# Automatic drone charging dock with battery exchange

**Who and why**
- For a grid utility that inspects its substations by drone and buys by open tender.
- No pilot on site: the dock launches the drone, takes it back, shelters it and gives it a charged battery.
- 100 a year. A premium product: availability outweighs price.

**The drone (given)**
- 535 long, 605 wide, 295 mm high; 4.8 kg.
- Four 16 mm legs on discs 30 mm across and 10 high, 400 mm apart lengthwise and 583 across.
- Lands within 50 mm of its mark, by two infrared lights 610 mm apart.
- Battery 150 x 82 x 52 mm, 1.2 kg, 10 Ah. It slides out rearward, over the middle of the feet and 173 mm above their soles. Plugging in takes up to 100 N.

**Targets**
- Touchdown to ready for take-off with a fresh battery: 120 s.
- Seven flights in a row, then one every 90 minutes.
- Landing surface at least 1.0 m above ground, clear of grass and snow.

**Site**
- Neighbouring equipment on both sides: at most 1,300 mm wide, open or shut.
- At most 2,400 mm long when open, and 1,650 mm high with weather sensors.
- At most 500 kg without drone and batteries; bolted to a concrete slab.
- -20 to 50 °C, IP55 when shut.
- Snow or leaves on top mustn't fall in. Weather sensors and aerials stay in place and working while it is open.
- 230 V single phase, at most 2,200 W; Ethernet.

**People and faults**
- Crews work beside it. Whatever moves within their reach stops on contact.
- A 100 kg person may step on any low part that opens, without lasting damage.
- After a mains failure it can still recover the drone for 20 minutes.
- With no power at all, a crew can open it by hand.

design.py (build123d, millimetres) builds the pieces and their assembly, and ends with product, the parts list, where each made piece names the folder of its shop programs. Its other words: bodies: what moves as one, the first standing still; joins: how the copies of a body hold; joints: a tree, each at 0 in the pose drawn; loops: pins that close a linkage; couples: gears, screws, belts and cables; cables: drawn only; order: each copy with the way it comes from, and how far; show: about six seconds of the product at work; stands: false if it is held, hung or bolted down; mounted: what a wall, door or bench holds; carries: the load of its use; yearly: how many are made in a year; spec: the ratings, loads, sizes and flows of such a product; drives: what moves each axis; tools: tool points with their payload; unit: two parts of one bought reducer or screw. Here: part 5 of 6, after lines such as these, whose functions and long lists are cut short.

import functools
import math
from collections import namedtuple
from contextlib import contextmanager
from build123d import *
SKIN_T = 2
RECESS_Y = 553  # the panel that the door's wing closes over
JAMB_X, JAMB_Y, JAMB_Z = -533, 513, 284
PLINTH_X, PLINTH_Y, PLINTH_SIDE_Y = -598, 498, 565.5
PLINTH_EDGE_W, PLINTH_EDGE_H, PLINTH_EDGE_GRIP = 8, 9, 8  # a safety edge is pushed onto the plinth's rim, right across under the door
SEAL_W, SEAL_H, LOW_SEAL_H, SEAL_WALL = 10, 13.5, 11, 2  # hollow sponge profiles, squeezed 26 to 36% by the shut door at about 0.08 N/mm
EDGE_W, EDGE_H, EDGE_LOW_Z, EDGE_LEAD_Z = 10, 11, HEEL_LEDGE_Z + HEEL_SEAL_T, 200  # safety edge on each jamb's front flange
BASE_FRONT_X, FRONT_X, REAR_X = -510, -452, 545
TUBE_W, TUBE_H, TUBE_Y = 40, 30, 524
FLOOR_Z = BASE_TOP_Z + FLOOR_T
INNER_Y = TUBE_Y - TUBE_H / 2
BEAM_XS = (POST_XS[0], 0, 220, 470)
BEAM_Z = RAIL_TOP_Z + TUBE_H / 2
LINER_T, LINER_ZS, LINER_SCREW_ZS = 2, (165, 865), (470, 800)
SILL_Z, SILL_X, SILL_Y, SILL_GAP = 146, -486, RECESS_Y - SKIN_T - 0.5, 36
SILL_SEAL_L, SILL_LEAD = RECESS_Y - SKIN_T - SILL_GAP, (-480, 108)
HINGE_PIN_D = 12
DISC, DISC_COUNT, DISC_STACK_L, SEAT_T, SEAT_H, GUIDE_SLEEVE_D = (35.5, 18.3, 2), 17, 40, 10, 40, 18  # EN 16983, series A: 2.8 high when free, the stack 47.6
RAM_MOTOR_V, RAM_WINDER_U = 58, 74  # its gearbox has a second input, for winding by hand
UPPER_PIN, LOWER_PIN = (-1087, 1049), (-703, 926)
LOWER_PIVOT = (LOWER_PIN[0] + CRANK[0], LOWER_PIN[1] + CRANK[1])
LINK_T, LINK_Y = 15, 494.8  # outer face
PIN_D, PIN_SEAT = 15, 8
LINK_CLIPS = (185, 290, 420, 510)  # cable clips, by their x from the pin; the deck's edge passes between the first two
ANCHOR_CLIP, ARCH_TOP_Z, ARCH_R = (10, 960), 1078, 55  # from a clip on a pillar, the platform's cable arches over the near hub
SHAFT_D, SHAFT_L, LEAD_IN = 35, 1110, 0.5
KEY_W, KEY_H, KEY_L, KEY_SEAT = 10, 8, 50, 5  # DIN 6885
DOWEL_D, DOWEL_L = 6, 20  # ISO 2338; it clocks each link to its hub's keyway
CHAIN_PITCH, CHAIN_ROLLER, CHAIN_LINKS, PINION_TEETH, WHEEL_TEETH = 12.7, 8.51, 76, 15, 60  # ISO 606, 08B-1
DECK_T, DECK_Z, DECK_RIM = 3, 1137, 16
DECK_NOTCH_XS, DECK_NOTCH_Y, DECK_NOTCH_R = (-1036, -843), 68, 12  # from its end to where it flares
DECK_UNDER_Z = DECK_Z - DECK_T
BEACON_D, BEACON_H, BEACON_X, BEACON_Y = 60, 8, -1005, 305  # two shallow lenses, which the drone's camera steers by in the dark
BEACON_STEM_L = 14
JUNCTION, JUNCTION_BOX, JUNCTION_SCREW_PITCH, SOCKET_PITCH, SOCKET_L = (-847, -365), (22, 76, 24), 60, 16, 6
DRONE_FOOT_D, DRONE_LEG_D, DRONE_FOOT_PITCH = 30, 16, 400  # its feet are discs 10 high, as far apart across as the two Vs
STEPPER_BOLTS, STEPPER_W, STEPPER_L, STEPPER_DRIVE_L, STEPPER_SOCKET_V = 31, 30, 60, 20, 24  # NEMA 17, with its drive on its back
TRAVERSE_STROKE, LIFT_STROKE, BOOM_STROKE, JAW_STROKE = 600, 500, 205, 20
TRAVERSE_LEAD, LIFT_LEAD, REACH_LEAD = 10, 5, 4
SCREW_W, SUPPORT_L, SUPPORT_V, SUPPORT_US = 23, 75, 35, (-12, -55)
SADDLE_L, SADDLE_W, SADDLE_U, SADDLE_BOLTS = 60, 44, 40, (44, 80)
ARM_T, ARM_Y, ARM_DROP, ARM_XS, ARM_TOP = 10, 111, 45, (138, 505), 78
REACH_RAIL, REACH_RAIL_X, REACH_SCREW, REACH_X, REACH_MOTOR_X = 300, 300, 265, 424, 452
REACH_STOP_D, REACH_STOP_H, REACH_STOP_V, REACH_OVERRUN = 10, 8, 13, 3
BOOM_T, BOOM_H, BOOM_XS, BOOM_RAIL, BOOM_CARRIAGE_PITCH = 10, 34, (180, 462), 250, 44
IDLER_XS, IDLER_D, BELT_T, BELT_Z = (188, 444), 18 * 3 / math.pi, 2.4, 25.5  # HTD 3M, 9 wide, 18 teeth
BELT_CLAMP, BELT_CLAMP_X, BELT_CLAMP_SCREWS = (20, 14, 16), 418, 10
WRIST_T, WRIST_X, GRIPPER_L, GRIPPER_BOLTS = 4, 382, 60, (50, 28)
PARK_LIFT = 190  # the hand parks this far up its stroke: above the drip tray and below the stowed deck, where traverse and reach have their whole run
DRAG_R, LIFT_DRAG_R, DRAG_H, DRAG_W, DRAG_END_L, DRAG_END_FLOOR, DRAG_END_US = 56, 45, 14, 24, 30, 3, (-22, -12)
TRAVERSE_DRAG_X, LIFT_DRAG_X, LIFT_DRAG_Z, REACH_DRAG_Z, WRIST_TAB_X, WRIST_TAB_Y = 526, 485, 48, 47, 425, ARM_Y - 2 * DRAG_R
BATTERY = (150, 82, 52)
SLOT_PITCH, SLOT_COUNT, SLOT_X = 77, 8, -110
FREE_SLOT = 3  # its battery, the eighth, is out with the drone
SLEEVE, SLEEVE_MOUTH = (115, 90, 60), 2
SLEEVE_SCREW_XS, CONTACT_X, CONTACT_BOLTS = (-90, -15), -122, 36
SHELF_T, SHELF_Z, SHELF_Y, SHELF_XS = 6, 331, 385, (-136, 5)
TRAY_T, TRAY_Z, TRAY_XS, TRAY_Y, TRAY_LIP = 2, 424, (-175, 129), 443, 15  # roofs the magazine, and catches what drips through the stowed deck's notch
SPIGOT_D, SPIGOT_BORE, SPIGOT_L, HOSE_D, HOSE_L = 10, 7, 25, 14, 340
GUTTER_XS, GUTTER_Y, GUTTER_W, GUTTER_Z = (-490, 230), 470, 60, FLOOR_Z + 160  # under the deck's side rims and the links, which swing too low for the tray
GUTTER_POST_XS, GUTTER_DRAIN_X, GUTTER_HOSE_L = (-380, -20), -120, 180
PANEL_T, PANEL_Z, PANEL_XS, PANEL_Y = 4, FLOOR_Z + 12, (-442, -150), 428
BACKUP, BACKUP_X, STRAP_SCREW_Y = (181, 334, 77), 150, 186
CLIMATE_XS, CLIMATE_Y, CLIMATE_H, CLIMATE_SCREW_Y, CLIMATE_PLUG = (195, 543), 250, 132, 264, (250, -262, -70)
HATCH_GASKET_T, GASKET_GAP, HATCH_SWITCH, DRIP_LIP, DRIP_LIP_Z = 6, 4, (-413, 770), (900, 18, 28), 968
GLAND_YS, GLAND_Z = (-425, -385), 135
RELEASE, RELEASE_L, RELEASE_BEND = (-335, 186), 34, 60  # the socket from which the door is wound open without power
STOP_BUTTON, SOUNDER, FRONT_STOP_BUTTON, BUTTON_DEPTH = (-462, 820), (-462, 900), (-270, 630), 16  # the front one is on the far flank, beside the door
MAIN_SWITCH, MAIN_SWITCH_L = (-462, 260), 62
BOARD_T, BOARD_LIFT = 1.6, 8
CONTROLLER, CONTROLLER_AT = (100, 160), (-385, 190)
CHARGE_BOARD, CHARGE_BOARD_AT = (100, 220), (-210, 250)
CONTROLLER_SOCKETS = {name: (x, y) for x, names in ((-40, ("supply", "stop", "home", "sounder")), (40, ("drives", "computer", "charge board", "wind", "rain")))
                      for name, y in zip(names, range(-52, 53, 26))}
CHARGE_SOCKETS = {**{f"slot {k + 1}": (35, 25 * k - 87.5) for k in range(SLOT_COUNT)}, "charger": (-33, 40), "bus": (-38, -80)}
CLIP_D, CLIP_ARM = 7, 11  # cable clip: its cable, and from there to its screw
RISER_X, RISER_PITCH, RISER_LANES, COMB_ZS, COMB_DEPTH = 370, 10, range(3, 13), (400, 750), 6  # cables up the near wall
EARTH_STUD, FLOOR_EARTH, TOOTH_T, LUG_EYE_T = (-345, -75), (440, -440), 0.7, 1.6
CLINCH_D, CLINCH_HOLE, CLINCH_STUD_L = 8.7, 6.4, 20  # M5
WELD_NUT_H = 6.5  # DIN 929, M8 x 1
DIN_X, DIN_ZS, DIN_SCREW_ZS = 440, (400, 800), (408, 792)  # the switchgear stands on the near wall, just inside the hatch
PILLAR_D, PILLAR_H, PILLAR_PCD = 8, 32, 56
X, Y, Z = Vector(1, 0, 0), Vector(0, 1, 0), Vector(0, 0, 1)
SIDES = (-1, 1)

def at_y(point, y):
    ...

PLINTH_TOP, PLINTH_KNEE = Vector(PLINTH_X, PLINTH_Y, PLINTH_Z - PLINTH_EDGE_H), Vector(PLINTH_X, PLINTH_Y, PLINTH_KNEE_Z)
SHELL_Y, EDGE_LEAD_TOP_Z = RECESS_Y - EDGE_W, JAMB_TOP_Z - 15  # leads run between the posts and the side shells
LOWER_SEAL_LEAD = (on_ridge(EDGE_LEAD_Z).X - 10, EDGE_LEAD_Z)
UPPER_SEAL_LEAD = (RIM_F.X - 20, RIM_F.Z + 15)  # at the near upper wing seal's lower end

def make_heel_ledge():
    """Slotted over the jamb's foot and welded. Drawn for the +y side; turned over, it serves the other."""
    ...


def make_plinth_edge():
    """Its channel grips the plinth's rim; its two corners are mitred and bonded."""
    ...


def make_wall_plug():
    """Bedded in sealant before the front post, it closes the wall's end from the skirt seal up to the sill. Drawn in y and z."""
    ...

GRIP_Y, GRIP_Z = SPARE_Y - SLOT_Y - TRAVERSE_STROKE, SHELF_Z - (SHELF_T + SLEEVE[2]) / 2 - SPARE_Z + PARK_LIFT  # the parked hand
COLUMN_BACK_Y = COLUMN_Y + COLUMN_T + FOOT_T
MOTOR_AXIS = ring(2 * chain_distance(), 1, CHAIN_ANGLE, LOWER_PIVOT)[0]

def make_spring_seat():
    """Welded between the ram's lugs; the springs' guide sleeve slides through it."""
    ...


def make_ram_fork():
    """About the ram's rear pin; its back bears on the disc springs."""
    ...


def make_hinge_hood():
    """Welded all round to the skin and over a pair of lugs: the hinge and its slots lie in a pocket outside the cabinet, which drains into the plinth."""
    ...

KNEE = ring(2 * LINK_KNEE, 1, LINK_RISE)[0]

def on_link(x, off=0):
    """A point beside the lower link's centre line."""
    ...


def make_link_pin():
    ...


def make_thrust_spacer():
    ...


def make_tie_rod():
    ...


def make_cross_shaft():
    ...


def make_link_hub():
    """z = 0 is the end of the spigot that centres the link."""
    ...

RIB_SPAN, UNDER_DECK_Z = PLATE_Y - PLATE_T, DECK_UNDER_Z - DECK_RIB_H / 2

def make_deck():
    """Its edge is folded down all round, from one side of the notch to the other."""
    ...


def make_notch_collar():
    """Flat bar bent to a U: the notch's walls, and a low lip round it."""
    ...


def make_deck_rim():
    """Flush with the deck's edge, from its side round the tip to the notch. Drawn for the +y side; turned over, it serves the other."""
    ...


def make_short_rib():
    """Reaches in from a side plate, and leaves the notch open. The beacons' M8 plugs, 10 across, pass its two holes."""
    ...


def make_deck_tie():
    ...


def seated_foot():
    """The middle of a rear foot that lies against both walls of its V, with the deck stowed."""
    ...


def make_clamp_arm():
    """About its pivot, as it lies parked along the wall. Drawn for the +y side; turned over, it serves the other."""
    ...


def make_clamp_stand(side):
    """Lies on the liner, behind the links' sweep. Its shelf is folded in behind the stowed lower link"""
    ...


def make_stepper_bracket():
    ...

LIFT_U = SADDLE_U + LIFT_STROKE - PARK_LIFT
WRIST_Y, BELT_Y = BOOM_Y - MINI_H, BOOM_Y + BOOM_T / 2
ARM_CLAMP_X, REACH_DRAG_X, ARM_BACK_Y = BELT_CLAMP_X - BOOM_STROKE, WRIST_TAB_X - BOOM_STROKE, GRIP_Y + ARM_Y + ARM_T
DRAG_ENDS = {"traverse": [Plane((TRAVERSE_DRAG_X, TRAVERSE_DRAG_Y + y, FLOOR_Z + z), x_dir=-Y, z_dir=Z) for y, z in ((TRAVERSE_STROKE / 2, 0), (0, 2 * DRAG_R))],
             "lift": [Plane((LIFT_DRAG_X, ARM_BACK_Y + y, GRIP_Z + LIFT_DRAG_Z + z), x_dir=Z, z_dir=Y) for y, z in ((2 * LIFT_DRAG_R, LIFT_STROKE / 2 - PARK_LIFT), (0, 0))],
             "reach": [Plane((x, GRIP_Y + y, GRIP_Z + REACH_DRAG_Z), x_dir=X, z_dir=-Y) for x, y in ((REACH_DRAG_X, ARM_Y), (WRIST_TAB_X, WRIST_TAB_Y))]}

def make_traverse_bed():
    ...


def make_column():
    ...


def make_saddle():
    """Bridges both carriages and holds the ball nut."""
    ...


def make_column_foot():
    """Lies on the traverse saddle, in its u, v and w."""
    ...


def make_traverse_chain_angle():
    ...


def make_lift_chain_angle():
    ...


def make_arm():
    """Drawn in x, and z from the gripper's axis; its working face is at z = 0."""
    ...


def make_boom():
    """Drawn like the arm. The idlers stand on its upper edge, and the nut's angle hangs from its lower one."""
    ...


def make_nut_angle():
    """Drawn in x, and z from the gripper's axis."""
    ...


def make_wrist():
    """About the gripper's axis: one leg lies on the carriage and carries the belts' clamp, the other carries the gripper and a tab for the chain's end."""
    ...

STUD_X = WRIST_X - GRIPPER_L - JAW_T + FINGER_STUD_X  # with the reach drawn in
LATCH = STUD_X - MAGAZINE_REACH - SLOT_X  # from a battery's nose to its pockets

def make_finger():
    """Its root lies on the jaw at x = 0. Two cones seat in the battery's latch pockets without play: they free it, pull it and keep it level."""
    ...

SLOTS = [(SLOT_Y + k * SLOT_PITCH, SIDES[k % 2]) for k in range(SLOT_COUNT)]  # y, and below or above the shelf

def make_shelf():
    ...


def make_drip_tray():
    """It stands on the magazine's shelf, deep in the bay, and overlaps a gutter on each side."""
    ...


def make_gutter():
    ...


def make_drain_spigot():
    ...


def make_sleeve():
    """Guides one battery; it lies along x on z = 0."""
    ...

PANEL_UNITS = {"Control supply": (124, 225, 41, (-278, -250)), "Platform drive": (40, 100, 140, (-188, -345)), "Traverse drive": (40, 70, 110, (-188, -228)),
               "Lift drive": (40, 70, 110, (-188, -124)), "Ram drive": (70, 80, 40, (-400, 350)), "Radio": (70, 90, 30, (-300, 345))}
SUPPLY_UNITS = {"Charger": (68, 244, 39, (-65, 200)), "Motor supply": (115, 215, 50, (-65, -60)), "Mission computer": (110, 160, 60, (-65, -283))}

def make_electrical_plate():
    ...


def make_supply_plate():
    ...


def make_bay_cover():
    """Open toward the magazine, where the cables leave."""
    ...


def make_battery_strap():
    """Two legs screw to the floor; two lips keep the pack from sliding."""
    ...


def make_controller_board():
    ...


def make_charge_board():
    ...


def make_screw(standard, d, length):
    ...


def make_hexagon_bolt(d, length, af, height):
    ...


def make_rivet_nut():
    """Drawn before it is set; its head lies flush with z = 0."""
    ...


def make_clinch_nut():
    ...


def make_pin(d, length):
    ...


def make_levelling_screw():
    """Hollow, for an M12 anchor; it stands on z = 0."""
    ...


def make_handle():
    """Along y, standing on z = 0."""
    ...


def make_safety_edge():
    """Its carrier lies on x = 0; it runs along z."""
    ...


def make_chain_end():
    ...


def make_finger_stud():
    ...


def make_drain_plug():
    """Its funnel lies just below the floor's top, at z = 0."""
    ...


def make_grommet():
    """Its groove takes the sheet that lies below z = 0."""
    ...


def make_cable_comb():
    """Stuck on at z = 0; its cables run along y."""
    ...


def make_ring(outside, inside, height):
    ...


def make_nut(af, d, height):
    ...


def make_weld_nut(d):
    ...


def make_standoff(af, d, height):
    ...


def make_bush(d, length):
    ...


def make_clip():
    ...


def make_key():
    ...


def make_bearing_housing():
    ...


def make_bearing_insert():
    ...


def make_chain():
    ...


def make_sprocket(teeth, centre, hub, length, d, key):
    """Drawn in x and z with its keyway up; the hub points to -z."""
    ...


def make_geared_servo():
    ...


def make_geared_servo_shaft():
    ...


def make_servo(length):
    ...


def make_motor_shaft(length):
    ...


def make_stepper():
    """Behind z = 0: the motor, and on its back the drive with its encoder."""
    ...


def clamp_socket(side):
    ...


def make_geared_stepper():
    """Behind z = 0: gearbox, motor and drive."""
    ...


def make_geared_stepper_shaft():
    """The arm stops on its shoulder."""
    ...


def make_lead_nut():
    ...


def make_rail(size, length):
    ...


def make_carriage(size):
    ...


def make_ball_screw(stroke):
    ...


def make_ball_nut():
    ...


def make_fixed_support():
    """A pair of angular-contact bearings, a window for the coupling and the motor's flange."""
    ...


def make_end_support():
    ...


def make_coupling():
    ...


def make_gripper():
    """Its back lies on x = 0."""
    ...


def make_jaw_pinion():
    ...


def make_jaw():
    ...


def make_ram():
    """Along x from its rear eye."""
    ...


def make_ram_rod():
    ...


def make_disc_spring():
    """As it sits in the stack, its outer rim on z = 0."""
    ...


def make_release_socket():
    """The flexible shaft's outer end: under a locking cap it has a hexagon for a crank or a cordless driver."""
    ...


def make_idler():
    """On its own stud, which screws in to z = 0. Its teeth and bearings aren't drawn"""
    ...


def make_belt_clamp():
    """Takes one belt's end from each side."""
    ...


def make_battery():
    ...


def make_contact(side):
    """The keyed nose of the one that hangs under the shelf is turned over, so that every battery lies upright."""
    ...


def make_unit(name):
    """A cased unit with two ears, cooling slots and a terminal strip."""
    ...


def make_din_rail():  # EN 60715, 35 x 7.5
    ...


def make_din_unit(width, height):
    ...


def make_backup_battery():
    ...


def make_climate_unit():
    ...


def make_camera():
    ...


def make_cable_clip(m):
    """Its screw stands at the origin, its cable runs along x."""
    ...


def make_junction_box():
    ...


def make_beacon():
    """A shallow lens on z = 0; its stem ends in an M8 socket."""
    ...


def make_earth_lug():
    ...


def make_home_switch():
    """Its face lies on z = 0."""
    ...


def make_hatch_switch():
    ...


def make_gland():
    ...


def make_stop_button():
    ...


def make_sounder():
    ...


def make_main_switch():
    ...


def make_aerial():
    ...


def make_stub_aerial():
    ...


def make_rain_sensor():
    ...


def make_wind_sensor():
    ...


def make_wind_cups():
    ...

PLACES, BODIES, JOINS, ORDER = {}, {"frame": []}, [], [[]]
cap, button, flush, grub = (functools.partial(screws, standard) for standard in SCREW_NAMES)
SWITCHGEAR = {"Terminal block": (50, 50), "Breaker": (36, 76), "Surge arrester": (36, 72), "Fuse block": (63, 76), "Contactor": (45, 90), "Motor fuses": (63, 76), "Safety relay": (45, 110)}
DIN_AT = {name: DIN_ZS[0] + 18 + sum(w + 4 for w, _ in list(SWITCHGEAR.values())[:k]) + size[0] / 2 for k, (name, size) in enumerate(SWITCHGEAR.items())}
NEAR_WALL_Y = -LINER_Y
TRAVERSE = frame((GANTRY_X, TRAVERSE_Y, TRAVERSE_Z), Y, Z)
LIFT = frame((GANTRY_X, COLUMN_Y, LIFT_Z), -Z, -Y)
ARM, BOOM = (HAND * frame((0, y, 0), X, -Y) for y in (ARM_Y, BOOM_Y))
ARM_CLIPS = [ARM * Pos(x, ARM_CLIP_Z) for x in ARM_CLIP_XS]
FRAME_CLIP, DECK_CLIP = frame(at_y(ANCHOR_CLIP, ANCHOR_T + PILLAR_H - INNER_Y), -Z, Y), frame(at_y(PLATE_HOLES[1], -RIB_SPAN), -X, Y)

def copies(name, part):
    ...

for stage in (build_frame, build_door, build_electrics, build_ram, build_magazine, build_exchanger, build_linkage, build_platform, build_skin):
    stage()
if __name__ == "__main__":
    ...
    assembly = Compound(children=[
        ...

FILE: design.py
        *copies("Short rib", make_short_rib()),  # Short rib
        *copies("Deck tie", make_deck_tie()),  # Deck tie
        *copies("Deck rim", make_deck_rim()),  # Deck rim
        *copies("Notch collar", make_notch_collar()),  # Notch collar
        *copies("Clamp arm", make_clamp_arm()),  # Clamp arm
        *copies("Near clamp stand", make_clamp_stand(-1)),  # Near clamp stand
        *copies("Far clamp stand", make_clamp_stand(1)),  # Far clamp stand
        *copies("Traverse bed", make_traverse_bed()),  # Traverse bed
        *copies("Column", make_column()),  # Column
        *copies("Saddle", make_saddle()),  # Saddle
        *copies("Arm", make_arm()),  # Arm
        *copies("Finger", make_finger()),  # Finger
        *copies("Deck", make_deck()),  # Deck
        *copies("Link pin", make_link_pin()),  # Link pin
        *copies("Stepper bracket", make_stepper_bracket()),  # Stepper bracket
        *copies("Wrist", make_wrist()),  # Wrist
        *copies("Tie rod", make_tie_rod()),  # Tie rod
        *copies("Cross shaft", make_cross_shaft()),  # Cross shaft
        *copies("Link hub", make_link_hub()),  # Link hub
        *copies("Thrust spacer", make_thrust_spacer()),  # Thrust spacer
        *copies("Column foot", make_column_foot()),  # Column foot
        *copies("Traverse chain angle", make_traverse_chain_angle()),  # Traverse chain angle
        *copies("Lift chain angle", make_lift_chain_angle()),  # Lift chain angle
        *copies("Shelf", make_shelf()),  # Shelf
        *copies("Drip tray", make_drip_tray()),  # Drip tray
        *copies("Drain spigot", make_drain_spigot()),  # Drain spigot
        *copies("Bay cover", make_bay_cover()),  # Bay cover
        *copies("Battery strap", make_battery_strap()),  # Battery strap
        *copies("Electrical plate", make_electrical_plate()),  # Electrical plate
        *copies("Sleeve", make_sleeve()),  # Sleeve
        *copies("Heel ledge", make_heel_ledge()),  # Heel ledge
        *copies("Wall plug", make_wall_plug()),  # Wall plug
        *copies("Hinge hood", make_hinge_hood()),  # Hinge hood
        *copies("Spring seat", make_spring_seat()),  # Spring seat
        *copies("Ram fork", make_ram_fork()),  # Ram fork
        *copies("Boom", make_boom()),  # Boom
        *copies("Nut angle", make_nut_angle()),  # Nut angle
        *copies("Gutter", make_gutter()),  # Gutter
        *copies("Supply plate", make_supply_plate()),  # Supply plate
        *copies("Controller board", make_controller_board()),  # Controller board
        *copies("Charge board", make_charge_board()),  # Charge board
        *copies("Hinge bush", make_bush(HINGE_PIN_D, 12)),  # Hinge bush
        *copies("Link bush", make_bush(PIN_D, 9)),  # Link bush
        *copies("E-clip", make_clip()),  # E-clip
        *copies("Washer M6", make_ring(12, 6.4, 1.6)),  # Washer M6
        *copies("Washer M10", make_ring(25, 10.5, 4)),  # Washer M10
        *copies("Hexagon bolt", make_hexagon_bolt(6, 20, 10, 4)),  # Hexagon bolt
        *copies("Toothed washer M5", make_ring(10, 5.3, TOOTH_T)),  # Toothed washer M5
        *copies("Toothed washer M6", make_ring(11, 6.4, TOOTH_T)),  # Toothed washer M6
        *copies("Rivet nut", make_rivet_nut()),  # Rivet nut
        *copies("Drain plug", make_drain_plug()),  # Drain plug
        *copies("Grommet", make_grommet()),  # Grommet
        *copies("Drain hose", make_ring(HOSE_D, SPIGOT_D - 0.6, HOSE_L)),  # Drain hose
        *copies("Gutter hose", make_ring(HOSE_D, SPIGOT_D - 0.6, GUTTER_HOSE_L)),  # Gutter hose
        *copies("Levelling screw", make_levelling_screw()),  # Levelling screw
        *copies("Clinch nut", make_clinch_nut()),  # Clinch nut
        *copies("Hatch stud", make_pin(5, CLINCH_STUD_L)),  # Hatch stud
        *copies("Nut M5", make_nut(8, 5, 4.7)),  # Nut M5
        *copies("Hatch handle", make_handle()),  # Hatch handle
        *copies("Safety edge", make_safety_edge()),  # Safety edge
        *copies("Plinth edge", make_plinth_edge()),  # Plinth edge
        *copies("Chain end", make_chain_end()),  # Chain end
        *copies("Dowel", make_pin(DOWEL_D, DOWEL_L)),  # Dowel
        *copies("Finger stud", make_finger_stud()),  # Finger stud
        *copies("Tray post", make_standoff(8, 5, TRAY_Z - SHELF_Z - SHELF_T / 2)),  # Tray post
        *copies("Gutter post", make_standoff(8, 5, GUTTER_Z - FLOOR_Z)),  # Gutter post
        *copies("Gasket spacer", make_ring(9, 5.3, GASKET_GAP)),  # Gasket spacer
        *copies("Cable comb", make_cable_comb()),  # Cable comb
        *copies("Key", make_key()),  # Key
        *copies("Door ram", make_ram()),  # Door ram
        *copies("Door ram rod", make_ram_rod()),  # Door ram rod
        *copies("Disc spring", make_disc_spring()),  # Disc spring
        *copies("Guide sleeve", make_ring(GUIDE_SLEEVE_D, 10.5, DISC_STACK_L + SEAT_T)),  # Guide sleeve
        *copies("Release socket", make_release_socket()),  # Release socket
        *copies("Bearing housing", make_bearing_housing()),  # Bearing housing
        *copies("Bearing insert", make_bearing_insert()),  # Bearing insert
        *copies("Chain", make_chain()),  # Chain
        *copies("Chain wheel", make_sprocket(WHEEL_TEETH, LOWER_PIVOT, 70, KEY_L, SHAFT_D, KEY_W)),  # Chain wheel
        *copies("Chain pinion", make_sprocket(PINION_TEETH, MOTOR_AXIS, 45, 28, 20, 6)),  # Chain pinion
        *copies("Platform servo", make_geared_servo()),  # Platform servo
        *copies("Platform servo shaft", make_geared_servo_shaft()),  # Platform servo shaft
        *copies("Traverse rail", make_rail("15", TRAVERSE_STROKE + 80)),  # Traverse rail
        *copies("Traverse carriage", make_carriage("15")),  # Traverse carriage
        *copies("Traverse ball screw", make_ball_screw(TRAVERSE_STROKE)),  # Traverse ball screw
        *copies("Traverse ball nut", make_ball_nut()),  # Traverse ball nut
        *copies("Traverse servo", make_servo(95)),  # Traverse servo
        *copies("Traverse servo shaft", make_motor_shaft(25)),  # Traverse servo shaft
        *copies("Lift rail", make_rail("15", LIFT_STROKE + 80)),  # Lift rail
        *copies("Lift carriage", make_carriage("15")),  # Lift carriage
        *copies("Lift ball screw", make_ball_screw(LIFT_STROKE)),  # Lift ball screw
        *copies("Lift ball nut", make_ball_nut()),  # Lift ball nut
        *copies("Lift servo", make_servo(110)),  # Lift servo
        *copies("Lift servo shaft", make_motor_shaft(25)),  # Lift servo shaft
        *copies("Fixed support", make_fixed_support()),  # Fixed support
        *copies("End support", make_end_support()),  # End support
        *copies("Screw lock nut", make_nut(14, 10, 6)),  # Screw lock nut
        *copies("Coupling", make_coupling()),  # Coupling
        *copies("Clamp stepper", make_geared_stepper()),  # Clamp stepper
        *copies("Clamp stepper shaft", make_geared_stepper_shaft()),  # Clamp stepper shaft
        *copies("Reach rail", make_rail("mini", REACH_RAIL)),  # Reach rail
        *copies("Reach carriage", make_carriage("mini")),  # Reach carriage
        *copies("Boom rail", make_rail("mini", BOOM_RAIL)),  # Boom rail
        *copies("Boom carriage", make_carriage("mini")),  # Boom carriage
        *copies("Idler", make_idler()),  # Idler
        *copies("Belt clamp", make_belt_clamp()),  # Belt clamp
        *copies("Reach stepper", make_stepper()),  # Reach stepper
        *copies("Reach lead screw", make_motor_shaft(REACH_SCREW)),  # Reach lead screw
        *copies("Reach nut", make_lead_nut()),  # Reach nut
        *copies("Reach stop", make_ring(REACH_STOP_D, 5.3, REACH_STOP_H)),  # Reach stop
        *copies("Plate spacer", make_ring(10, 5.3, PANEL_Z - PANEL_T - FLOOR_Z)),  # Plate spacer
        *copies("Board standoff", make_standoff(5.5, 3, BOARD_LIFT)),  # Board standoff
        *copies("Pillar", make_standoff(PILLAR_D - 1, 4, PILLAR_H)),  # Pillar
        *copies("Earth lug", make_earth_lug()),  # Earth lug
        *copies("Cable clip", make_cable_clip(4)),  # Cable clip

        *copies("Deck clip", make_cable_clip(3)),  # Deck clip
        *copies("Junction box", make_junction_box()),  # Junction box
        *copies("Beacon", make_beacon()),  # Beacon
        *copies("Gripper", make_gripper()),  # Gripper
        *copies("Jaw pinion", make_jaw_pinion()),  # Jaw pinion
        *copies("Jaw", make_jaw()),  # Jaw
        *copies("Flight battery", make_battery()),  # Flight battery
        *copies("Battery contact", make_contact(1)),  # Battery contact
        *copies("Hanging battery contact", make_contact(-1)),  # Hanging battery contact
        *copies("Backup battery", make_backup_battery()),  # Backup battery
        *copies("Mounting rail", make_din_rail()),  # Mounting rail
        *copies("Terminal block", make_din_unit(*SWITCHGEAR["Terminal block"])),  # Terminal block
        *copies("Breaker", make_din_unit(*SWITCHGEAR["Breaker"])),  # Breaker
        *copies("Surge arrester", make_din_unit(*SWITCHGEAR["Surge arrester"])),  # Surge arrester
        *copies("Fuse block", make_din_unit(*SWITCHGEAR["Fuse block"])),  # Fuse block
        *copies("Motor fuses", make_din_unit(*SWITCHGEAR["Motor fuses"])),  # Motor fuses
        *copies("Safety relay", make_din_unit(*SWITCHGEAR["Safety relay"])),  # Safety relay
        *copies("Contactor", make_din_unit(*SWITCHGEAR["Contactor"])),  # Contactor
        *copies("Control supply", make_unit("Control supply")),  # Control supply
        *copies("Motor supply", make_unit("Motor supply")),  # Motor supply
        *copies("Platform drive", make_unit("Platform drive")),  # Platform drive
        *copies("Traverse drive", make_unit("Traverse drive")),  # Traverse drive
        *copies("Lift drive", make_unit("Lift drive")),  # Lift drive
        *copies("Ram drive", make_unit("Ram drive")),  # Ram drive
        *copies("Radio", make_unit("Radio")),  # Radio
        *copies("Charger", make_unit("Charger")),  # Charger
        *copies("Mission computer", make_unit("Mission computer")),  # Mission computer
        *copies("Climate unit", make_climate_unit()),  # Climate unit
        *copies("Camera", make_camera()),  # Camera
        *copies("Home switch", make_home_switch()),  # Home switch
        *copies("Hatch switch", make_hatch_switch()),  # Hatch switch
        *copies("Sounder", make_sounder()),  # Sounder
        *copies("Gland", make_gland()),  # Gland
        *copies("Stop button", make_stop_button()),  # Stop button
        *copies("Main switch", make_main_switch()),  # Main switch
        *copies("Weld nut M4", make_weld_nut(4)),  # Weld nut M4
        *copies("Weld nut M5", make_weld_nut(5)),  # Weld nut M5
        *copies("Weld nut M8", make_nut(14, 8, WELD_NUT_H)),  # Weld nut M8
        *copies("Aerial", make_aerial()),  # Aerial
        *copies("Stub aerial", make_stub_aerial()),  # Stub aerial
        *copies("Lock nut M8", make_nut(13, 8, 4)),  # Lock nut M8
        *copies("Lock nut M12", make_nut(17, 12, 5)),  # Lock nut M12
        *copies("Lock nut M20", make_nut(26, 20, 5)),  # Lock nut M20
        *copies("Lock nut M22", make_nut(28, 22, 5)),  # Lock nut M22
        *copies("Rain sensor", make_rain_sensor()),  # Rain sensor
        *copies("Wind sensor", make_wind_sensor()),  # Wind sensor
        *copies("Wind cups", make_wind_cups()),  # Wind cups
        *copies("Countersunk screw M3x6", make_screw("ISO10642", 3, 6)),  # Countersunk screw M3x6
        *copies("Countersunk screw M3x8", make_screw("ISO10642", 3, 8)),  # Countersunk screw M3x8
        *copies("Countersunk screw M3x10", make_screw("ISO10642", 3, 10)),  # Countersunk screw M3x10
        *copies("Countersunk screw M8x20", make_screw("ISO10642", 8, 20)),  # Countersunk screw M8x20
        *copies("Set screw M5x12", make_screw("ISO4026", 5, 12)),  # Set screw M5x12
        *copies("Set screw M6x8", make_screw("ISO4026", 6, 8)),  # Set screw M6x8
        *copies("Set screw M6x12", make_screw("ISO4026", 6, 12)),  # Set screw M6x12
        *copies("Set screw M8x8", make_screw("ISO4026", 8, 8)),  # Set screw M8x8
        *copies("Cap screw M3x6", make_screw("ISO4762", 3, 6)),  # Cap screw M3x6
        *copies("Cap screw M3x8", make_screw("ISO4762", 3, 8)),  # Cap screw M3x8
        *copies("Cap screw M3x10", make_screw("ISO4762", 3, 10)),  # Cap screw M3x10
        *copies("Cap screw M3x12", make_screw("ISO4762", 3, 12)),  # Cap screw M3x12
        *copies("Cap screw M3x14", make_screw("ISO4762", 3, 14)),  # Cap screw M3x14
        *copies("Cap screw M3x16", make_screw("ISO4762", 3, 16)),  # Cap screw M3x16
        *copies("Cap screw M4x10", make_screw("ISO4762", 4, 10)),  # Cap screw M4x10
        *copies("Cap screw M4x12", make_screw("ISO4762", 4, 12)),  # Cap screw M4x12
        *copies("Cap screw M4x16", make_screw("ISO4762", 4, 16)),  # Cap screw M4x16
        *copies("Cap screw M4x20", make_screw("ISO4762", 4, 20)),  # Cap screw M4x20
        *copies("Cap screw M5x16", make_screw("ISO4762", 5, 16)),  # Cap screw M5x16
        *copies("Cap screw M8x12", make_screw("ISO4762", 8, 12)),  # Cap screw M8x12
        *copies("Cap screw M8x25", make_screw("ISO4762", 8, 25)),  # Cap screw M8x25
        *copies("Cap screw M10x30", make_screw("ISO4762", 10, 30)),  # Cap screw M10x30
        *copies("Cap screw M10x70", make_screw("ISO4762", 10, 70)),  # Cap screw M10x70
        *copies("Button screw M4x6", make_screw("ISO7380", 4, 6)),  # Button screw M4x6
        *copies("Button screw M4x8", make_screw("ISO7380", 4, 8)),  # Button screw M4x8
        *copies("Button screw M4x10", make_screw("ISO7380", 4, 10)),  # Button screw M4x10
        *copies("Button screw M4x12", make_screw("ISO7380", 4, 12)),  # Button screw M4x12
        *copies("Button screw M4x20", make_screw("ISO7380", 4, 20)),  # Button screw M4x20
        *copies("Button screw M5x8", make_screw("ISO7380", 5, 8)),  # Button screw M5x8
        *copies("Button screw M5x10", make_screw("ISO7380", 5, 10)),  # Button screw M5x10
        *copies("Button screw M5x16", make_screw("ISO7380", 5, 16)),  # Button screw M5x16
        *copies("Button screw M5x20", make_screw("ISO7380", 5, 20)),  # Button screw M5x20
        *copies("Button screw M6x10", make_screw("ISO7380", 6, 10)),  # Button screw M6x10
        *copies("Button screw M6x12", make_screw("ISO7380", 6, 12)),  # Button screw M6x12
        *copies("Button screw M6x16", make_screw("ISO7380", 6, 16)),  # Button screw M6x16
        *copies("Button screw M6x20", make_screw("ISO7380", 6, 20)),  # Button screw M6x20
        *copies("Button screw M6x25", make_screw("ISO7380", 6, 25)),  # Button screw M6x25
    ])

BLACK, SILVER, DARK, ANODISED, ZINC = "#0c0c0e paint", "#c9cad2 paint", "#34333b paint", "#1c1c22 anodised", "zinc steel"
STAINLESS, BLACK_STEEL, SPONGE = "stainless steel", "blackened steel", "black rubber"
RUSTLESS = {"material": "stainless steel 316", "finish": STAINLESS}
DARK_SCREWS = ("ISO10642 M3x10", "ISO10642 M8x20", "ISO7380 M4x10", "ISO7380 M4x12", "ISO7380 M4x20")  # those on the black deck, links and mast are black-oxidised A4
RAM = "electric linear actuator 24 V, 10000 N, 11 mm/s free and 7 loaded, stroke 105, self-locking to 13000 N, absolute position sensor, two adjustable end switches and a hand-wind input for a flexible shaft"
BEARING_UNIT = "four-bolt flange bearing, sealed, 25.7 kN, for a 35 shaft, two set screws"
GEARED_SERVO = "servo motor 48 V 400 W, 1.27 N m, with spring brake of 2.2 N m, absolute encoder and planetary reducer 50:1, size 80, with taper-roller output bearings for 4 kN radial"
TRAVERSE_SERVO = "servo motor 48 V 100 W, 0.32 N m, flange 40, absolute encoder"
LIFT_SERVO = "servo motor 48 V 100 W, 0.32 N m, flange 40, absolute encoder and spring brake"
TRAVERSE_GUIDE, LIFT_GUIDE = (f"profile rail and carriage 15, standard, {stroke + 80} long, 11.4 kN" for stroke in (TRAVERSE_STROKE, LIFT_STROKE))
REACH_GUIDE, BOOM_GUIDE = (f"profile rail and carriage miniature 15, standard, {length} long, 4.61 kN" for length in (REACH_RAIL, BOOM_RAIL))
TRAVERSE_BALLS, LIFT_BALLS = (f"ball screw and nut 12 x {lead}, thread {stroke + 90} long" for lead, stroke in ((TRAVERSE_LEAD, TRAVERSE_STROKE), (LIFT_LEAD, LIFT_STROKE)))
OWN_DRIVE = "closed-loop drive built in, RS485, multi-turn absolute encoder, two M8 sockets, IP65"
REACH_STEPPER = f"lead screw stepper motor 17 x 40, Tr8 x {REACH_LEAD}, {REACH_SCREW} long, 24 V 1 A, {OWN_DRIVE}"
CLAMP_STEPPER = f"stepper motor 23 x 56, 1.2 N m, with planetary gearbox 20:1, 15 N m rated and 20 peak, shaft 14 with key, 24 V 1.5 A, {OWN_DRIVE}"
GRIPPER = "parallel gripper with servo motor 24 V 20 W, rack and pinion, 60 N, stroke 40, holds without power"
ANEMOMETER = "cup anemometer 24 V, RS485"


def made(folder, material, finish, **more):
    return {"folder": folder, "material": material, "finish": finish, **more}


def bought(name, material=None, finish=None, grams=None, **more):
    return {"bought": name, **({"material": material, "finish": finish, "grams": grams} if material else {}), **more}


def joint(name, kind, on, at, axis, limits=None, moves=None, **more):
    return {"name": name, "type": kind, "on": on, "moves": moves or name, "at": at, "axis": axis, **({"range": limits} if limits else {}), **more}


def screw_drive(name, on, at, axis, stroke, lead, screw, nut, parked=0):
    """A slide, the screw that turns beside it, and their couple."""
    return [joint(name, "slide", on, at, axis, [-parked, stroke - parked]), joint(name + " screw", "hinge", on, at, axis)], {
        "follows": name + " screw", "drive": name, "ratio": -360 / lead, "between": [screw, nut], "unit": True}


DRONE_BATTERY_LIFT = 280  # from the parked hand to the battery of the stowed drone
AT_FREE_SLOT = {"traverse": SLOTS[FREE_SLOT][0] - GRIP_Y, "lift": SHELF_Z + SLOTS[FREE_SLOT][1] * (SHELF_T + SLEEVE[2]) / 2 - GRIP_Z}
SCREW_DRIVES = [
    screw_drive("traverse", "frame", (TRAVERSE * Pos(SADDLE_U, 0, SCREW_W)).position, Y, TRAVERSE_STROKE, TRAVERSE_LEAD, "Traverse ball screw-1", "Traverse ball nut-1"),
    screw_drive("lift", "traverse", (LIFT * Pos(LIFT_U, 0, SCREW_W)).position, Z, LIFT_STROKE, LIFT_LEAD, "Lift ball screw-1", "Lift ball nut-1", PARK_LIFT),
    screw_drive("reach", "lift", (ARM * Pos(REACH_X, -ARM_DROP, STEPPER_W)).position, -X, BOOM_STROKE, REACH_LEAD, "Reach lead screw-1", "Reach nut-1")]
JAW_AT = Vector(WRIST_X - GRIPPER_L, GRIP_Y, GRIP_Z)
DRONE_X = seated_foot().X - DRONE_FOOT_PITCH / 2  # the middle of its feet, and of its battery
DRONE_REACH = STUD_X - (DRONE_X - BATTERY[0] / 2 + LATCH)  # 293 of the 410


# ---- Cables
Bend = namedtuple("Bend", "at radius")


def laid(d, body, *corners):
    """Points and directions along a run whose corners are bent at 3.3 diameters, unless they have a radius of their own."""
    corners, radii = zip(*[(c.at, c.radius) if isinstance(c, Bend) else (Vector(c), 3.3 * d) for c in corners])
    legs = [(b - a).normalized() for a, b in zip(corners, corners[1:])]
    points = [[body, corners[0], legs[0]]]
    for corner, radius, before, after in zip(corners[1:], radii[1:], legs, legs[1:]):
        back = radius * math.tan(math.radians(before.get_angle(after)) / 2)
        points += [[body, corner - before * back, before], [body, corner + after * back, after]][:1 + (back > 0.01)]
    return points + [[body, corners[-1], legs[-1]]]


def cable(d, *runs, finish="black rubber"):
    """Each run is (body, corners); from one run to the next the cable hangs in a free loop."""
    return {"d": d, "finish": finish, "through": [p for run in runs for p in laid(d, *run)]}


def din(name, side, off=0, out=17):
    """A terminal on the front (-1) or the rear (1) of a unit on the mounting rail, so far out from the wall."""
    return DIN_X + 42 * side, NEAR_WALL_Y + out, DIN_AT[name] + off


def strip(name, off=0):
    *_, height, (x, y) = {**PANEL_UNITS, **SUPPLY_UNITS}[name]
    return x, y + off, PANEL_Z + height


def motor_socket(name, z):
    width, *_, (x, y) = PANEL_UNITS[name]
    return x + width / 2, y, z


def socket(name):
    centre, at = (CONTROLLER_AT, CONTROLLER_SOCKETS[name]) if name in CONTROLLER_SOCKETS else (CHARGE_BOARD_AT, CHARGE_SOCKETS[name])
    return centre[0] + at[0] + 3, centre[1] + at[1], PANEL_Z + BOARD_LIFT + BOARD_T + 2


def spot(name, number, *at):
    return tuple((PLACES[name][number - 1] * Pos(*at)).position)


def level(start, z, *way):
    """From a terminal up to z, then level through points (x, y)."""
    return [start] * (start[2] != z) + [(p[0], p[1], z) for p in (start, *way)]


def jumper(d, start, end, z, *way, **more):
    return cable(d, ("frame", *level(start, z, *way, end), end), **more)


def trunk(start, lane, x):
    """Under the magazine to the near wall, and along that to x."""
    return level(start, LANE_Z + LANE_PITCH * lane, (TRUNK_X, start[1]), (TRUNK_X, WALL_Y), (x, WALL_Y))


def riser(start, lane, z, *way):
    """Up the near wall to z, and on; an x of None is the riser's own."""
    x = RISER_X - RISER_PITCH * lane
    return ("frame", *trunk(start, lane, x), (x, WALL_Y, z), *[(x if p[0] is None else p[0], *p[1:]) for p in way])


def to_switchgear(d, start, lane, name, off, **more):
    """Along the near wall, in front of the risers, and up to a terminal."""
    end, x, z = din(name, -1, off), FEED_X - LANE_PITCH * lane, LANE_Z + LANE_PITCH * lane
    return cable(d, ("frame", *level(start, z, (TRUNK_X + 10, start[1]), (TRUNK_X + 10, end[1]), (x, end[1])), (x, *end[1:]), end), **more)


def behind(d, start, end, reach, **more):
    """From a terminal of the switchgear, rear or front, to another or to a switch."""
    return cable(d, ("frame", start, (start[0] + reach, *start[1:]), (start[0] + reach, *end[1:]), end), **more)


def to_relay(d, k, *way):
    """From the front, behind a side shell, and down to its own input of the safety relay; from the far side it crosses the loft."""
    end, x, (_, y, z) = din("Safety relay", -1, 15 - 8 * (k // 5), 12 + 6 * (k % 5)), FEED_X + 6 - 6 * k, way[-1]
    over = [(x, INNER_Y - 9, z), (x, INNER_Y - 9, LOFT_Z), (x, end[1], LOFT_Z)] if y > 0 else [(x, end[1], z)]
    return cable(d, ("frame", *way, (x, y, z), *over, (x, *end[1:]), end))


def in_chain(axis, side=0, before=(), after=(), inset=DRAG_END_L):
    """The runs through an energy chain and its two ends; the free stretch is its longer straight."""
    (fixed, moving), bodies = DRAG_ENDS[axis], CHAIN_BODIES[axis]
    way, centre = fixed.x_dir, lambda end, u: end.from_local_coords((u, side, DRAG_H / 2 + 0.5))
    ahead, radius = ((moving.origin - fixed.origin).dot(way) + CHAIN_TRAVEL[axis] / 2) / 2, (moving.origin - fixed.origin).dot(fixed.z_dir) / 2
    turn = [Bend(centre(fixed, ahead + 10 + abs(radius)) + fixed.z_dir * (k * radius), abs(radius) - 0.1) for k in (0, 2)]
    first, second = [*before, centre(fixed, -inset)], [centre(moving, -inset), *after]
    if len(bodies) == 3:  # the loop keeps pace with the boom
        return (bodies[0], *first, centre(fixed, 5)), (bodies[1], centre(fixed, ahead + 5), *turn, centre(moving, 8)), (bodies[2], centre(moving, 3), *second)
    if ahead > CHAIN_TRAVEL[axis] / 4:
        return (bodies[0], *first, centre(fixed, 5)), (bodies[1], centre(fixed, ahead + 5), *turn, *second)
    return (bodies[0], *first, *turn, turn[1].at - way * (abs(radius) + 5)), (bodies[1], centre(moving, 5), *second)


def reach_belt(end):
    """From the arm's clamp round the boom's front (-1) or rear (1) idler to the wrist's clamp. It is HTD 3M, 9 wide, with steel cords, and drawn as a strand"""
    x, r = IDLER_XS[end > 0], IDLER_D / 2
    at = lambda x, side: Vector(x, GRIP_Y + BELT_Y + side * r, GRIP_Z + BELT_Z)
    arm, wrist = ([at(clamp + end * u, side) for u in (1, BELT_CLAMP[0] / 2)] for clamp, side in ((ARM_CLAMP_X, 1), (BELT_CLAMP_X, -1)))
    return cable(BELT_T, ("lift", *arm), ("reach", at(x - end, 1), *[Bend(at(x + end * r, side), r - 0.05) for side in (1, -1)], at(x - end, -1)), ("wrist", *wrist[::-1]))


def over_floor(side, *start):
    """From the near wall, beside the traverse, and round into its chain."""
    x, y, z = TRAVERSE_DRAG_X + side, DRAG_ENDS["traverse"][0].origin.Y + 70 + side, FLOOR_Z + DRAG_H / 2 + 0.5
    return [*start, (*start[-1][:2], z), (start[-1][0], y, z), (x, y, z)]


def to_main_switch(x, off, side):
    """The last bend before one of its terminals, and the terminal."""
    y, z = MAIN_SWITCH
    return (x, y + side, z + off), (REAR_X - MAIN_SWITCH_L, y + side, z + off)


def to_slot(k):
    (y, side), pin, low = SLOTS[k], socket(f"slot {k + 1}"), 148 + 6 * k
    x, z = CONTACT_X - 12, SHELF_Z + 22 * side
    return cable(5, ("frame", (x, y, z), (x - 18, y, z), (x - 18, y, 268), (x + 2, y, 230), (x + 2, y, low), (x + 2, pin[1], low), (*pin[:2], low), pin))


def to_beacon(side, *way):
    """From the junction box through its hole in the short rib, and up into the beacon's stem."""
    y, (x, end_y, z) = JUNCTION[1] - side * SOCKET_PITCH / 2, (BEACON_X, side * BEACON_Y, DECK_Z - BEACON_STEM_L - SOCKET_L)
    level_way = [(JUNCTION[0] - JUNCTION_BOX[0] / 2 - SOCKET_L, y), (way[0], y), *[(x, end_y) for x in way[1:]]]
    return cable(4, ("deck", *[(*p, UNDER_DECK_Z) for p in level_way], (x - 35, end_y, z - 16), (x, end_y, z - 16), (x, end_y, z)))


TRUNK_X, FEED_X, WALL_Y, LANE_Z, LANE_PITCH = 28, 374, NEAR_WALL_Y + COMB_DEPTH, 172, 7
LOFT_Z, RELEASE_Z = BEAM_Z + TUBE_H / 2 + 3, 258
IN_CLIP = (0, CLIP_ARM, CLIP_D / 2 + 1.1)
CLIPPED_X, CLIPPED_Y, _ = spot("Cable clip", 1, *IN_CLIP)
LINK_CABLE_Y = LINK_T - LINK_Y + IN_CLIP[2]
(ARCH_X, ARCH_Y, _), DECK_CLIPPED = ((clip * Pos(IN_CLIP)).position for clip in (FRAME_CLIP, DECK_CLIP))
PLATFORM_PLUG, TRAVERSE_PLUG, LIFT_PLUG = spot("Platform servo", 1, 39, 0, -228), spot("Traverse servo", 1, 29, 0, -61), spot("Lift servo", 1, 29, 0, -76)
REACH_IN, REACH_OUT = (spot("Reach stepper", 1, 0, s * STEPPER_SOCKET_V, STEPPER_DRIVE_L / 2 - STEPPER_L) for s in SIDES)
CLAMP_IN, CLAMP_OUT, FAR_CLAMP_IN = (spot("Clamp stepper", number, *clamp_socket(s)) for number, s in ((1, 1), (1, -1), (2, 1)))
CLAMP_FEED, CLAMP_CABLE_X = din("Motor fuses", -1, 0, 56), BEAM_XS[2] - TUBE_W / 2 - 4
GRIPPER_PLUG = Vector(WRIST_X - 10, GRIP_Y + WRIST_TAB_Y - DRAG_H / 2 - 0.5, GRIP_Z + 20)
MAINS_IN, MAINS_OUT, BATTERY_OUT = to_main_switch(445, -14, 12), to_main_switch(450, 14, 12), to_main_switch(390, 14, -12)
DECK_FEED, HAND_FEED, CLIMATE_FEED = din("Motor fuses", -1, 22, 49), din("Motor fuses", -1, -22, 49), din("Breaker", 1, 0, 55)
CLIMATE_IN, FLOOR_LUG = spot("Climate unit", 1, *(Vector(CLIMATE_PLUG) + Y * 3)), spot("Earth lug", 4, 15, 0, 6)
CLIMATE_LUG, CLIMATE_PE, CLIMATE_PE_X = spot("Earth lug", 5, 15, 0, 6), din("Terminal block", 1, -3, 27), DIN_X + 72
CHAIN_EXIT_Y, CHAIN_EXIT_Z = COLUMN_BACK_Y + 25, DRAG_ENDS["traverse"][1].origin.Z + DRAG_H / 2 + 0.5
LIFT_CHAIN_YS = [end.origin.Y + DRAG_H / 2 + 0.5 for end in DRAG_ENDS["lift"]]
REACH_CHAIN_Y, REACH_CHAIN_Z, (_, ARM_CABLE_Y, ARM_CABLE_Z) = GRIP_Y + ARM_Y - DRAG_H / 2 - 0.5, GRIP_Z + REACH_DRAG_Z, (ARM_CLIPS[0] * Pos(IN_CLIP)).position
CHAIN_BODIES = {"traverse": ("frame", "traverse"), "lift": ("traverse", "lift"), "reach": ("lift", "reach", "wrist")}
CHAIN_TRAVEL = {"traverse": TRAVERSE_STROKE, "lift": LIFT_STROKE, "reach": 2 * BOOM_STROKE}
UPPER_SEAL_IN = din("Safety relay", -1, 7, 42)
SILL_LEAD_X, SILL_LEAD_Y, PLINTH_LEAD = FRONT_X + 7, SHELL_Y + 4.5, (PLINTH_X + SKIN_T + 2, SILL_LEAD[0], PLINTH_TOP.Z - PLINTH_EDGE_GRIP)

# Rails. The main switch has four poles: it breaks both leads of the mains and both of the lead pack, so OFF leaves everything dead.
#   230 V, 10 A: mains gland, main switch, terminal block, breaker with earth-leakage trip. It feeds the control supply, the charger and the climate unit.
#   The surge arrester hangs on the terminal block, ahead of the breaker, so that a surge doesn't trip it.
#   24 V, 21 A: control supply, backed by the lead pack, to the fuse block: contactor 25 A, computer 3, radio 3, controller 2, safety relay 1.
#   24 V behind the contactor, at the motor fuses: motor supply 20 A, ram drive 15, clamps and beacons 4, hand 3. So every axis still runs when the mains fail; door and platform never run together.
#   48 V, 10.5 A: motor supply to the platform, traverse and lift drives. At 12 degrees a second the platform's peak torque draws 5 A from it.
#   25.2 V, 10 A: charger to the charge board, which connects one of the eight slots at a time, and ends the charge when the current has fallen to 0.5 A.
#   Earth: from the terminal block to the surge arrester, the climate unit, the electrical plate and the frame, and from the frame to the door. Skins, liners, shelf, tray and bay cover each have a toothed washer.
# Motors and sensors, each with its own cable
#   drive bus (RS485) and safe torque off, in one 4 mm cable: controller, ram, lift, traverse and platform drives, motor fuses; the bus goes on from there to clamps and hand.
#   platform servo (21 A at its capped peak), its brake and encoder: platform drive, 8 mm hybrid cable up the near wall.
#   traverse servo and encoder: traverse drive. Lift servo, brake and encoder: lift drive, through the traverse's energy chain.
#   two clamp steppers (1.5 A each): their own drives; 24 V and the bus in one four-core cable, from the motor fuses to the near one and on to the far one.
#   two beacons (0.05 A each): motor fuses; 24 V along the near link to the junction box under the deck.
#   reach stepper (1 A) and gripper (0.8 A): their own drives; 24 V and the bus in one four-core cable, through the three energy chains.
#   door ram (15 A peak), position sensor and end switches: ram drive.
#   wind sensor, rain sensor, home switch, sounder: controller. Camera with probe: computer, by Ethernet. Satellite aerial and two stub aerials: radio. Climate unit with its blowers: breaker.
#   two stop buttons and the hatch switch: safety relay. It takes the torque off and drops the contactor; the brakes then close.
#   seven safety edges (two on the jambs, two lower wing seals, two sill seals, one on the plinth), each with its own 8.2 kohm, lead and input: safety relay.
#   two upper wing seals and the lintel seal, linked at the corners into one loop with one 8.2 kohm, lead and input: safety relay. The links aren't drawn.
#   After an edge has tripped, the relay lets the door run back the way it came: the plinth's edge guards it as it opens, the others as it shuts.
CABLES = [
    # Mains, lead pack and earth
    cable(10, ("frame", (REAR_X + 60, GLAND_YS[0], GLAND_Z), (MAINS_IN[0][0], GLAND_YS[0], GLAND_Z), *MAINS_IN)),
    cable(8, ("frame", *MAINS_OUT[::-1], (*MAINS_OUT[0][:2], 340), *[(DIN_X + 75, NEAR_WALL_Y + 17, z) for z in (340, DIN_AT["Terminal block"] - 15)], din("Terminal block", 1, -15))),
    *[cable(6, ("frame", *level(spot("Backup battery", 1, BACKUP[0] / 2 + 6, s * 55, BACKUP[2] / 2), FLOOR_Z + BACKUP[2] / 2, (275 + 4 * s, s * 55),
                                (275 + 4 * s, MAIN_SWITCH[0] - 12 + 4 * s), (420, MAIN_SWITCH[0] - 12 + 4 * s)), *to_main_switch(420, -14, 4 * s - 12))) for s in SIDES],
    cable(7, ("frame", *level(strip("Control supply", -35), LANE_Z + LANE_PITCH, (TRUNK_X + 10, -285), (TRUNK_X + 10, BATTERY_OUT[0][1]), BATTERY_OUT[0]), *BATTERY_OUT)),
    to_switchgear(4, (EARTH_STUD[0] + 15, EARTH_STUD[1], PANEL_Z + 6), 0, "Terminal block", 0, finish="green plastic"),
    cable(4, ("frame", din("Terminal block", 1, -3, 10), *[(DIN_X + 58, NEAR_WALL_Y + 10, z) for z in (DIN_AT["Terminal block"] - 3, 150)], (*FLOOR_LUG[:2], 150), FLOOR_LUG), finish="green plastic"),
    cable(4, ("frame", *[spot("Earth lug", 1, 15, 0, z) for z in (6, 35)]), ("door", *[spot("Earth lug", 2, 15, 0, z) for z in (35, 6)]), finish="green plastic"),
    behind(5, din("Terminal block", 1, 8), din("Breaker", 1), 18),
    behind(5, din("Terminal block", 1, 18, 27), din("Surge arrester", 1, 0, 27), 18),
    behind(5, din("Terminal block", -1, 18, 27), din("Surge arrester", -1, 0, 27), -18, finish="green plastic"),
    to_switchgear(6, strip("Control supply", -25), 2, "Breaker", -8),
    to_switchgear(6, strip("Charger", -100), 3, "Breaker", 8),
    cable(6, ("frame", CLIMATE_FEED, *[(x, CLIMATE_FEED[1], z) for x, z in ((DIN_X + 65, CLIMATE_FEED[2]), (DIN_X + 65, CLIMATE_IN[2]), CLIMATE_IN[::2])], CLIMATE_IN)),
    cable(4, ("frame", CLIMATE_PE, (CLIMATE_PE_X, *CLIMATE_PE[1:]),  # tied to the climate unit's cord
              *[(x, CLIMATE_FEED[1] + 6, z) for x, z in ((CLIMATE_PE_X, CLIMATE_PE[2]), (CLIMATE_PE_X, CLIMATE_LUG[2]), CLIMATE_LUG[::2])], CLIMATE_LUG), finish="green plastic"),
    # 24 and 48 V
    to_switchgear(7, strip("Control supply", 74), 4, "Fuse block", -24),
    to_switchgear(5, socket("supply"), 5, "Fuse block", -8),
    to_switchgear(5, strip("Mission computer", -20), 6, "Fuse block", 8),
    to_switchgear(4, strip("Radio", -25), 7, "Fuse block", 24),
    behind(4, din("Fuse block", 1, -20, 35), din("Safety relay", 1, -8, 35), 20),
    behind(7, din("Fuse block", 1), din("Contactor", 1, -5), 25),
    behind(7, din("Contactor", 1, 10), din("Motor fuses", 1), 25),
    to_switchgear(7, strip("Motor supply", -60), 8, "Motor fuses", -16),
    to_switchgear(6, strip("Ram drive", -20), 9, "Motor fuses", 0),
    cable(7, ("frame", *level(strip("Motor supply", -95), 222, (-35, -200), (-35, -365)), (*motor_socket("Platform drive", 222)[:1], -365, 222))),
    jumper(5, strip("Platform drive", 35), strip("Traverse drive", -15), 276),
    jumper(5, strip("Traverse drive", 15), strip("Lift drive", -15), 243),
    # Safety circuit
    behind(4, din("Safety relay", 1, -18, 45), din("Contactor", 1, 0, 45), 15),
    behind(4, din("Safety relay", 1, -14), din("Motor fuses", 1, 14), 15),
    behind(5, din("Safety relay", 1, 10, 45), spot("Stop button", 2, 0, 0, -BUTTON_DEPTH), 17),
    behind(4, din("Safety relay", 1, 12, 62), spot("Hatch switch", 1, 0, 0, 24.5), 15),
    *[to_relay(3, 1 + s, (JAMB_X, s * SHELL_Y, EDGE_LEAD_TOP_Z)) for s in SIDES],
    *[to_relay(3, 2 + s, *[(LOWER_SEAL_LEAD[0], s * y, z) for y, z in ((RECESS_Y + 2, EDGE_LEAD_Z), (SHELL_Y, EDGE_LEAD_Z), (SHELL_Y, EDGE_LEAD_TOP_Z - 6))]) for s in SIDES],
    to_relay(5, 4, spot("Stop button", 1, 11, 0, -11), *[(FRONT_STOP_BUTTON[0], y, z) for y, z in ((INNER_Y + 25, LINER_ZS[1]), (SHELL_Y, 950), (SHELL_Y, EDGE_LEAD_TOP_Z - 12))]),
    *[to_relay(3, 6 + s, *[(x, s * SILL_LEAD_Y, z) for x, z in ((SILL_X + 1 + SEAL_W, SILL_Z + 4), (SILL_LEAD_X, SILL_Z + 4), (SILL_LEAD_X, EDGE_LEAD_TOP_Z + 6))]) for s in SIDES],
    to_relay(3, 6, *level(PLINTH_LEAD, SILL_LEAD[1], (-390, SILL_LEAD[0]), (-390, -SILL_LEAD_Y)), (-390, -SILL_LEAD_Y, EDGE_LEAD_TOP_Z - 18)),
    cable(3, ("frame", *[(UPPER_SEAL_LEAD[0], -y, z) for y, z in ((RECESS_Y + 2, UPPER_SEAL_LEAD[1]), (SHELL_Y, UPPER_SEAL_LEAD[1]), (SHELL_Y, EDGE_LEAD_TOP_Z - 12))],
              *[(UPPER_SEAL_IN[0] - 12, y, z) for y, z in ((-SHELL_Y, EDGE_LEAD_TOP_Z - 12), (UPPER_SEAL_IN[1], EDGE_LEAD_TOP_Z - 12), UPPER_SEAL_IN[1:])], UPPER_SEAL_IN)),
    to_switchgear(4, socket("stop"), 11, "Safety relay", 0),
    # Buses and network
    jumper(4, socket("drives"), strip("Ram drive", -6), 170),
    jumper(4, strip("Ram drive", 6), strip("Lift drive", 15), 282, (-380, strip("Lift drive", 15)[1])),
    jumper(4, strip("Lift drive"), strip("Traverse drive"), 256),
    jumper(4, strip("Traverse drive", -24), strip("Platform drive", 41), 268),
    to_switchgear(4, motor_socket("Platform drive", LANE_Z + 10 * LANE_PITCH), 10, "Motor fuses", 16),
    jumper(4, socket("computer"), strip("Mission computer", 40), 186, (-112, 105), (-112, strip("Mission computer", 40)[1])),
    jumper(4, socket("charge board"), socket("bus"), 156),
    jumper(6, strip("Mission computer", 60), strip("Radio", -10), 204, (-100, -40), (-100, strip("Radio", -10)[1])),
    cable(6, ("frame", (REAR_X + 60, GLAND_YS[1], GLAND_Z), (REAR_X - 35, GLAND_YS[1], GLAND_Z), (REAR_X - 35, GLAND_YS[1], 182), (TRUNK_X + 110, GLAND_YS[1], 182), (TRUNK_X + 50, GLAND_YS[1], RELEASE_Z),
              *level(strip("Mission computer", -55), RELEASE_Z, (TRUNK_X + 20, strip("Mission computer", -55)[1]))[::-1])),
    # Charging
    jumper(6, strip("Charger", 90), socket("charger"), 198),
    *[to_slot(k) for k in range(SLOT_COUNT)],
    # Door and exchanger. The three energy chains are drawn as plain strands, without their links
    cable(6, ("frame", *level(strip("Ram drive", 20), 245, (-340, 370), (-340, 190))), ("ram", spot("Door ram", 1, 109, 110, 0), spot("Door ram", 1, 109, 92, 0))),
    cable(7, ("frame", *level(motor_socket("Traverse drive", 192), 192, (TRUNK_X - 14, -228), (TRUNK_X - 14, TRAVERSE_PLUG[1]), TRAVERSE_PLUG), TRAVERSE_PLUG)),
    *[cable(DRAG_H, *in_chain(axis, inset=0), finish="black plastic") for axis in DRAG_ENDS],
    *[reach_belt(end) for end in SIDES],
    cable(7, *in_chain("traverse", 4, over_floor(4, *level(motor_socket("Lift drive", LANE_Z), LANE_Z, (TRUNK_X - 14, -124), (TRUNK_X - 14, -402), (468, -402))),
                       [*[(x, CHAIN_EXIT_Y + 8, CHAIN_EXIT_Z) for x in (TRAVERSE_DRAG_X + 4, CLIPPED_X + 10)], (CLIPPED_X, CLIPPED_Y, 320), (CLIPPED_X, CLIPPED_Y, 790),
                        (LIFT_PLUG[0] + 32, CLIPPED_Y, 835), (LIFT_PLUG[0] + 32, LIFT_PLUG[1], 890), (LIFT_PLUG[0] + 32, *LIFT_PLUG[1:]), LIFT_PLUG])),

    cable(5, *in_chain("traverse", -4, over_floor(-4, HAND_FEED, (FEED_X, *HAND_FEED[1:]), (FEED_X, HAND_FEED[1], 340), (476, -410, 310)),
                       [*[(x, CHAIN_EXIT_Y, CHAIN_EXIT_Z) for x in (TRAVERSE_DRAG_X - 4, CLIPPED_X + 18)], (CLIPPED_X + 8, CLIPPED_Y, 320), (CLIPPED_X + 8, CLIPPED_Y, 420)]),  # tied to the servo's cable
          *in_chain("lift", 0, [(CLIPPED_X + 8, CLIPPED_Y, 430), (CLIPPED_X + 8, CLIPPED_Y, 450), (LIFT_DRAG_X, LIFT_CHAIN_YS[0], 520)],
                    [(LIFT_DRAG_X, LIFT_CHAIN_YS[1], REACH_IN[2] - 30), (*REACH_IN[:2], REACH_IN[2] - 30), REACH_IN])),
    cable(5, *in_chain("reach", 0, [REACH_OUT, (*REACH_OUT[:2], ARM_CABLE_Z), *[(x, ARM_CABLE_Y, ARM_CABLE_Z) for x in (REACH_MOTOR_X, REACH_DRAG_X - 50)], (REACH_DRAG_X - 50, REACH_CHAIN_Y, REACH_CHAIN_Z)],
                       [(GRIPPER_PLUG.X, GRIPPER_PLUG.Y, REACH_CHAIN_Z), GRIPPER_PLUG])),
    # The manual release: a flexible shaft from the ram's gearbox, under the magazine, to its socket in the rear panel
    cable(7, ("ram", *[spot("Door ram", 1, RAM_WINDER_U - u, RAM_MOTOR_V, 0) for u in (0, 20)]),
          ("frame", (-110, RAM_MOTOR_V, RELEASE_Z), *[Bend(Vector(120, *p), RELEASE_BEND) for p in ((RAM_MOTOR_V, RELEASE_Z), RELEASE)], spot("Release socket", 1, 0, 0, -RELEASE_L))),
    # Platform
    cable(8, riser(motor_socket("Platform drive", LANE_Z + 4 * LANE_PITCH), 4, 960, (None, PLATFORM_PLUG[1], 960), (PLATFORM_PLUG[0] + 30, PLATFORM_PLUG[1], 960),
                   (PLATFORM_PLUG[0] + 30, *PLATFORM_PLUG[1:]), PLATFORM_PLUG)),
    # The deck's cable flexes over the whole length between two clips: 340 in the arch, which winds onto the hub, and 250 at the lower pin, which folds into a loop behind the side plate
    cable(7, ("frame", DECK_FEED, (FEED_X - 4, *DECK_FEED[1:]), (FEED_X - 4, DECK_FEED[1], 870), (ARCH_X, ARCH_Y, 870),
              Bend(Vector(ARCH_X, ARCH_Y, ARCH_TOP_Z), ARCH_R), (ARCH_X - ARCH_R - 2, ARCH_Y, ARCH_TOP_Z)),
          ("cranks", (-150, -466, 985), *[at_y(LOWER_PIN, LINK_CABLE_Y) + at_y(tuple(on_link(x).position), 0) for x in (LINK_CLIPS[-1] + 25, KNEE[0], LINK_CLIPS[0] - 5)]),
          ("deck", (-655, -463, 976), DECK_CLIPPED + X * 50, DECK_CLIPPED - X * 20, (-835, -451, 1066), (*JUNCTION, 1066), (*JUNCTION, DECK_UNDER_Z - JUNCTION_BOX[2] - SOCKET_L))),
    to_beacon(-1, BEACON_X - 35),
    to_beacon(1, *[DECK_NOTCH_XS[0] - 40] * 2),
    # Centring: to the near drive, and from there along a top beam to the far one
    cable(5, ("frame", CLAMP_FEED, (CLAMP_CABLE_X, *CLAMP_FEED[1:]), (CLAMP_CABLE_X, *CLAMP_IN[1:]), CLAMP_IN)),
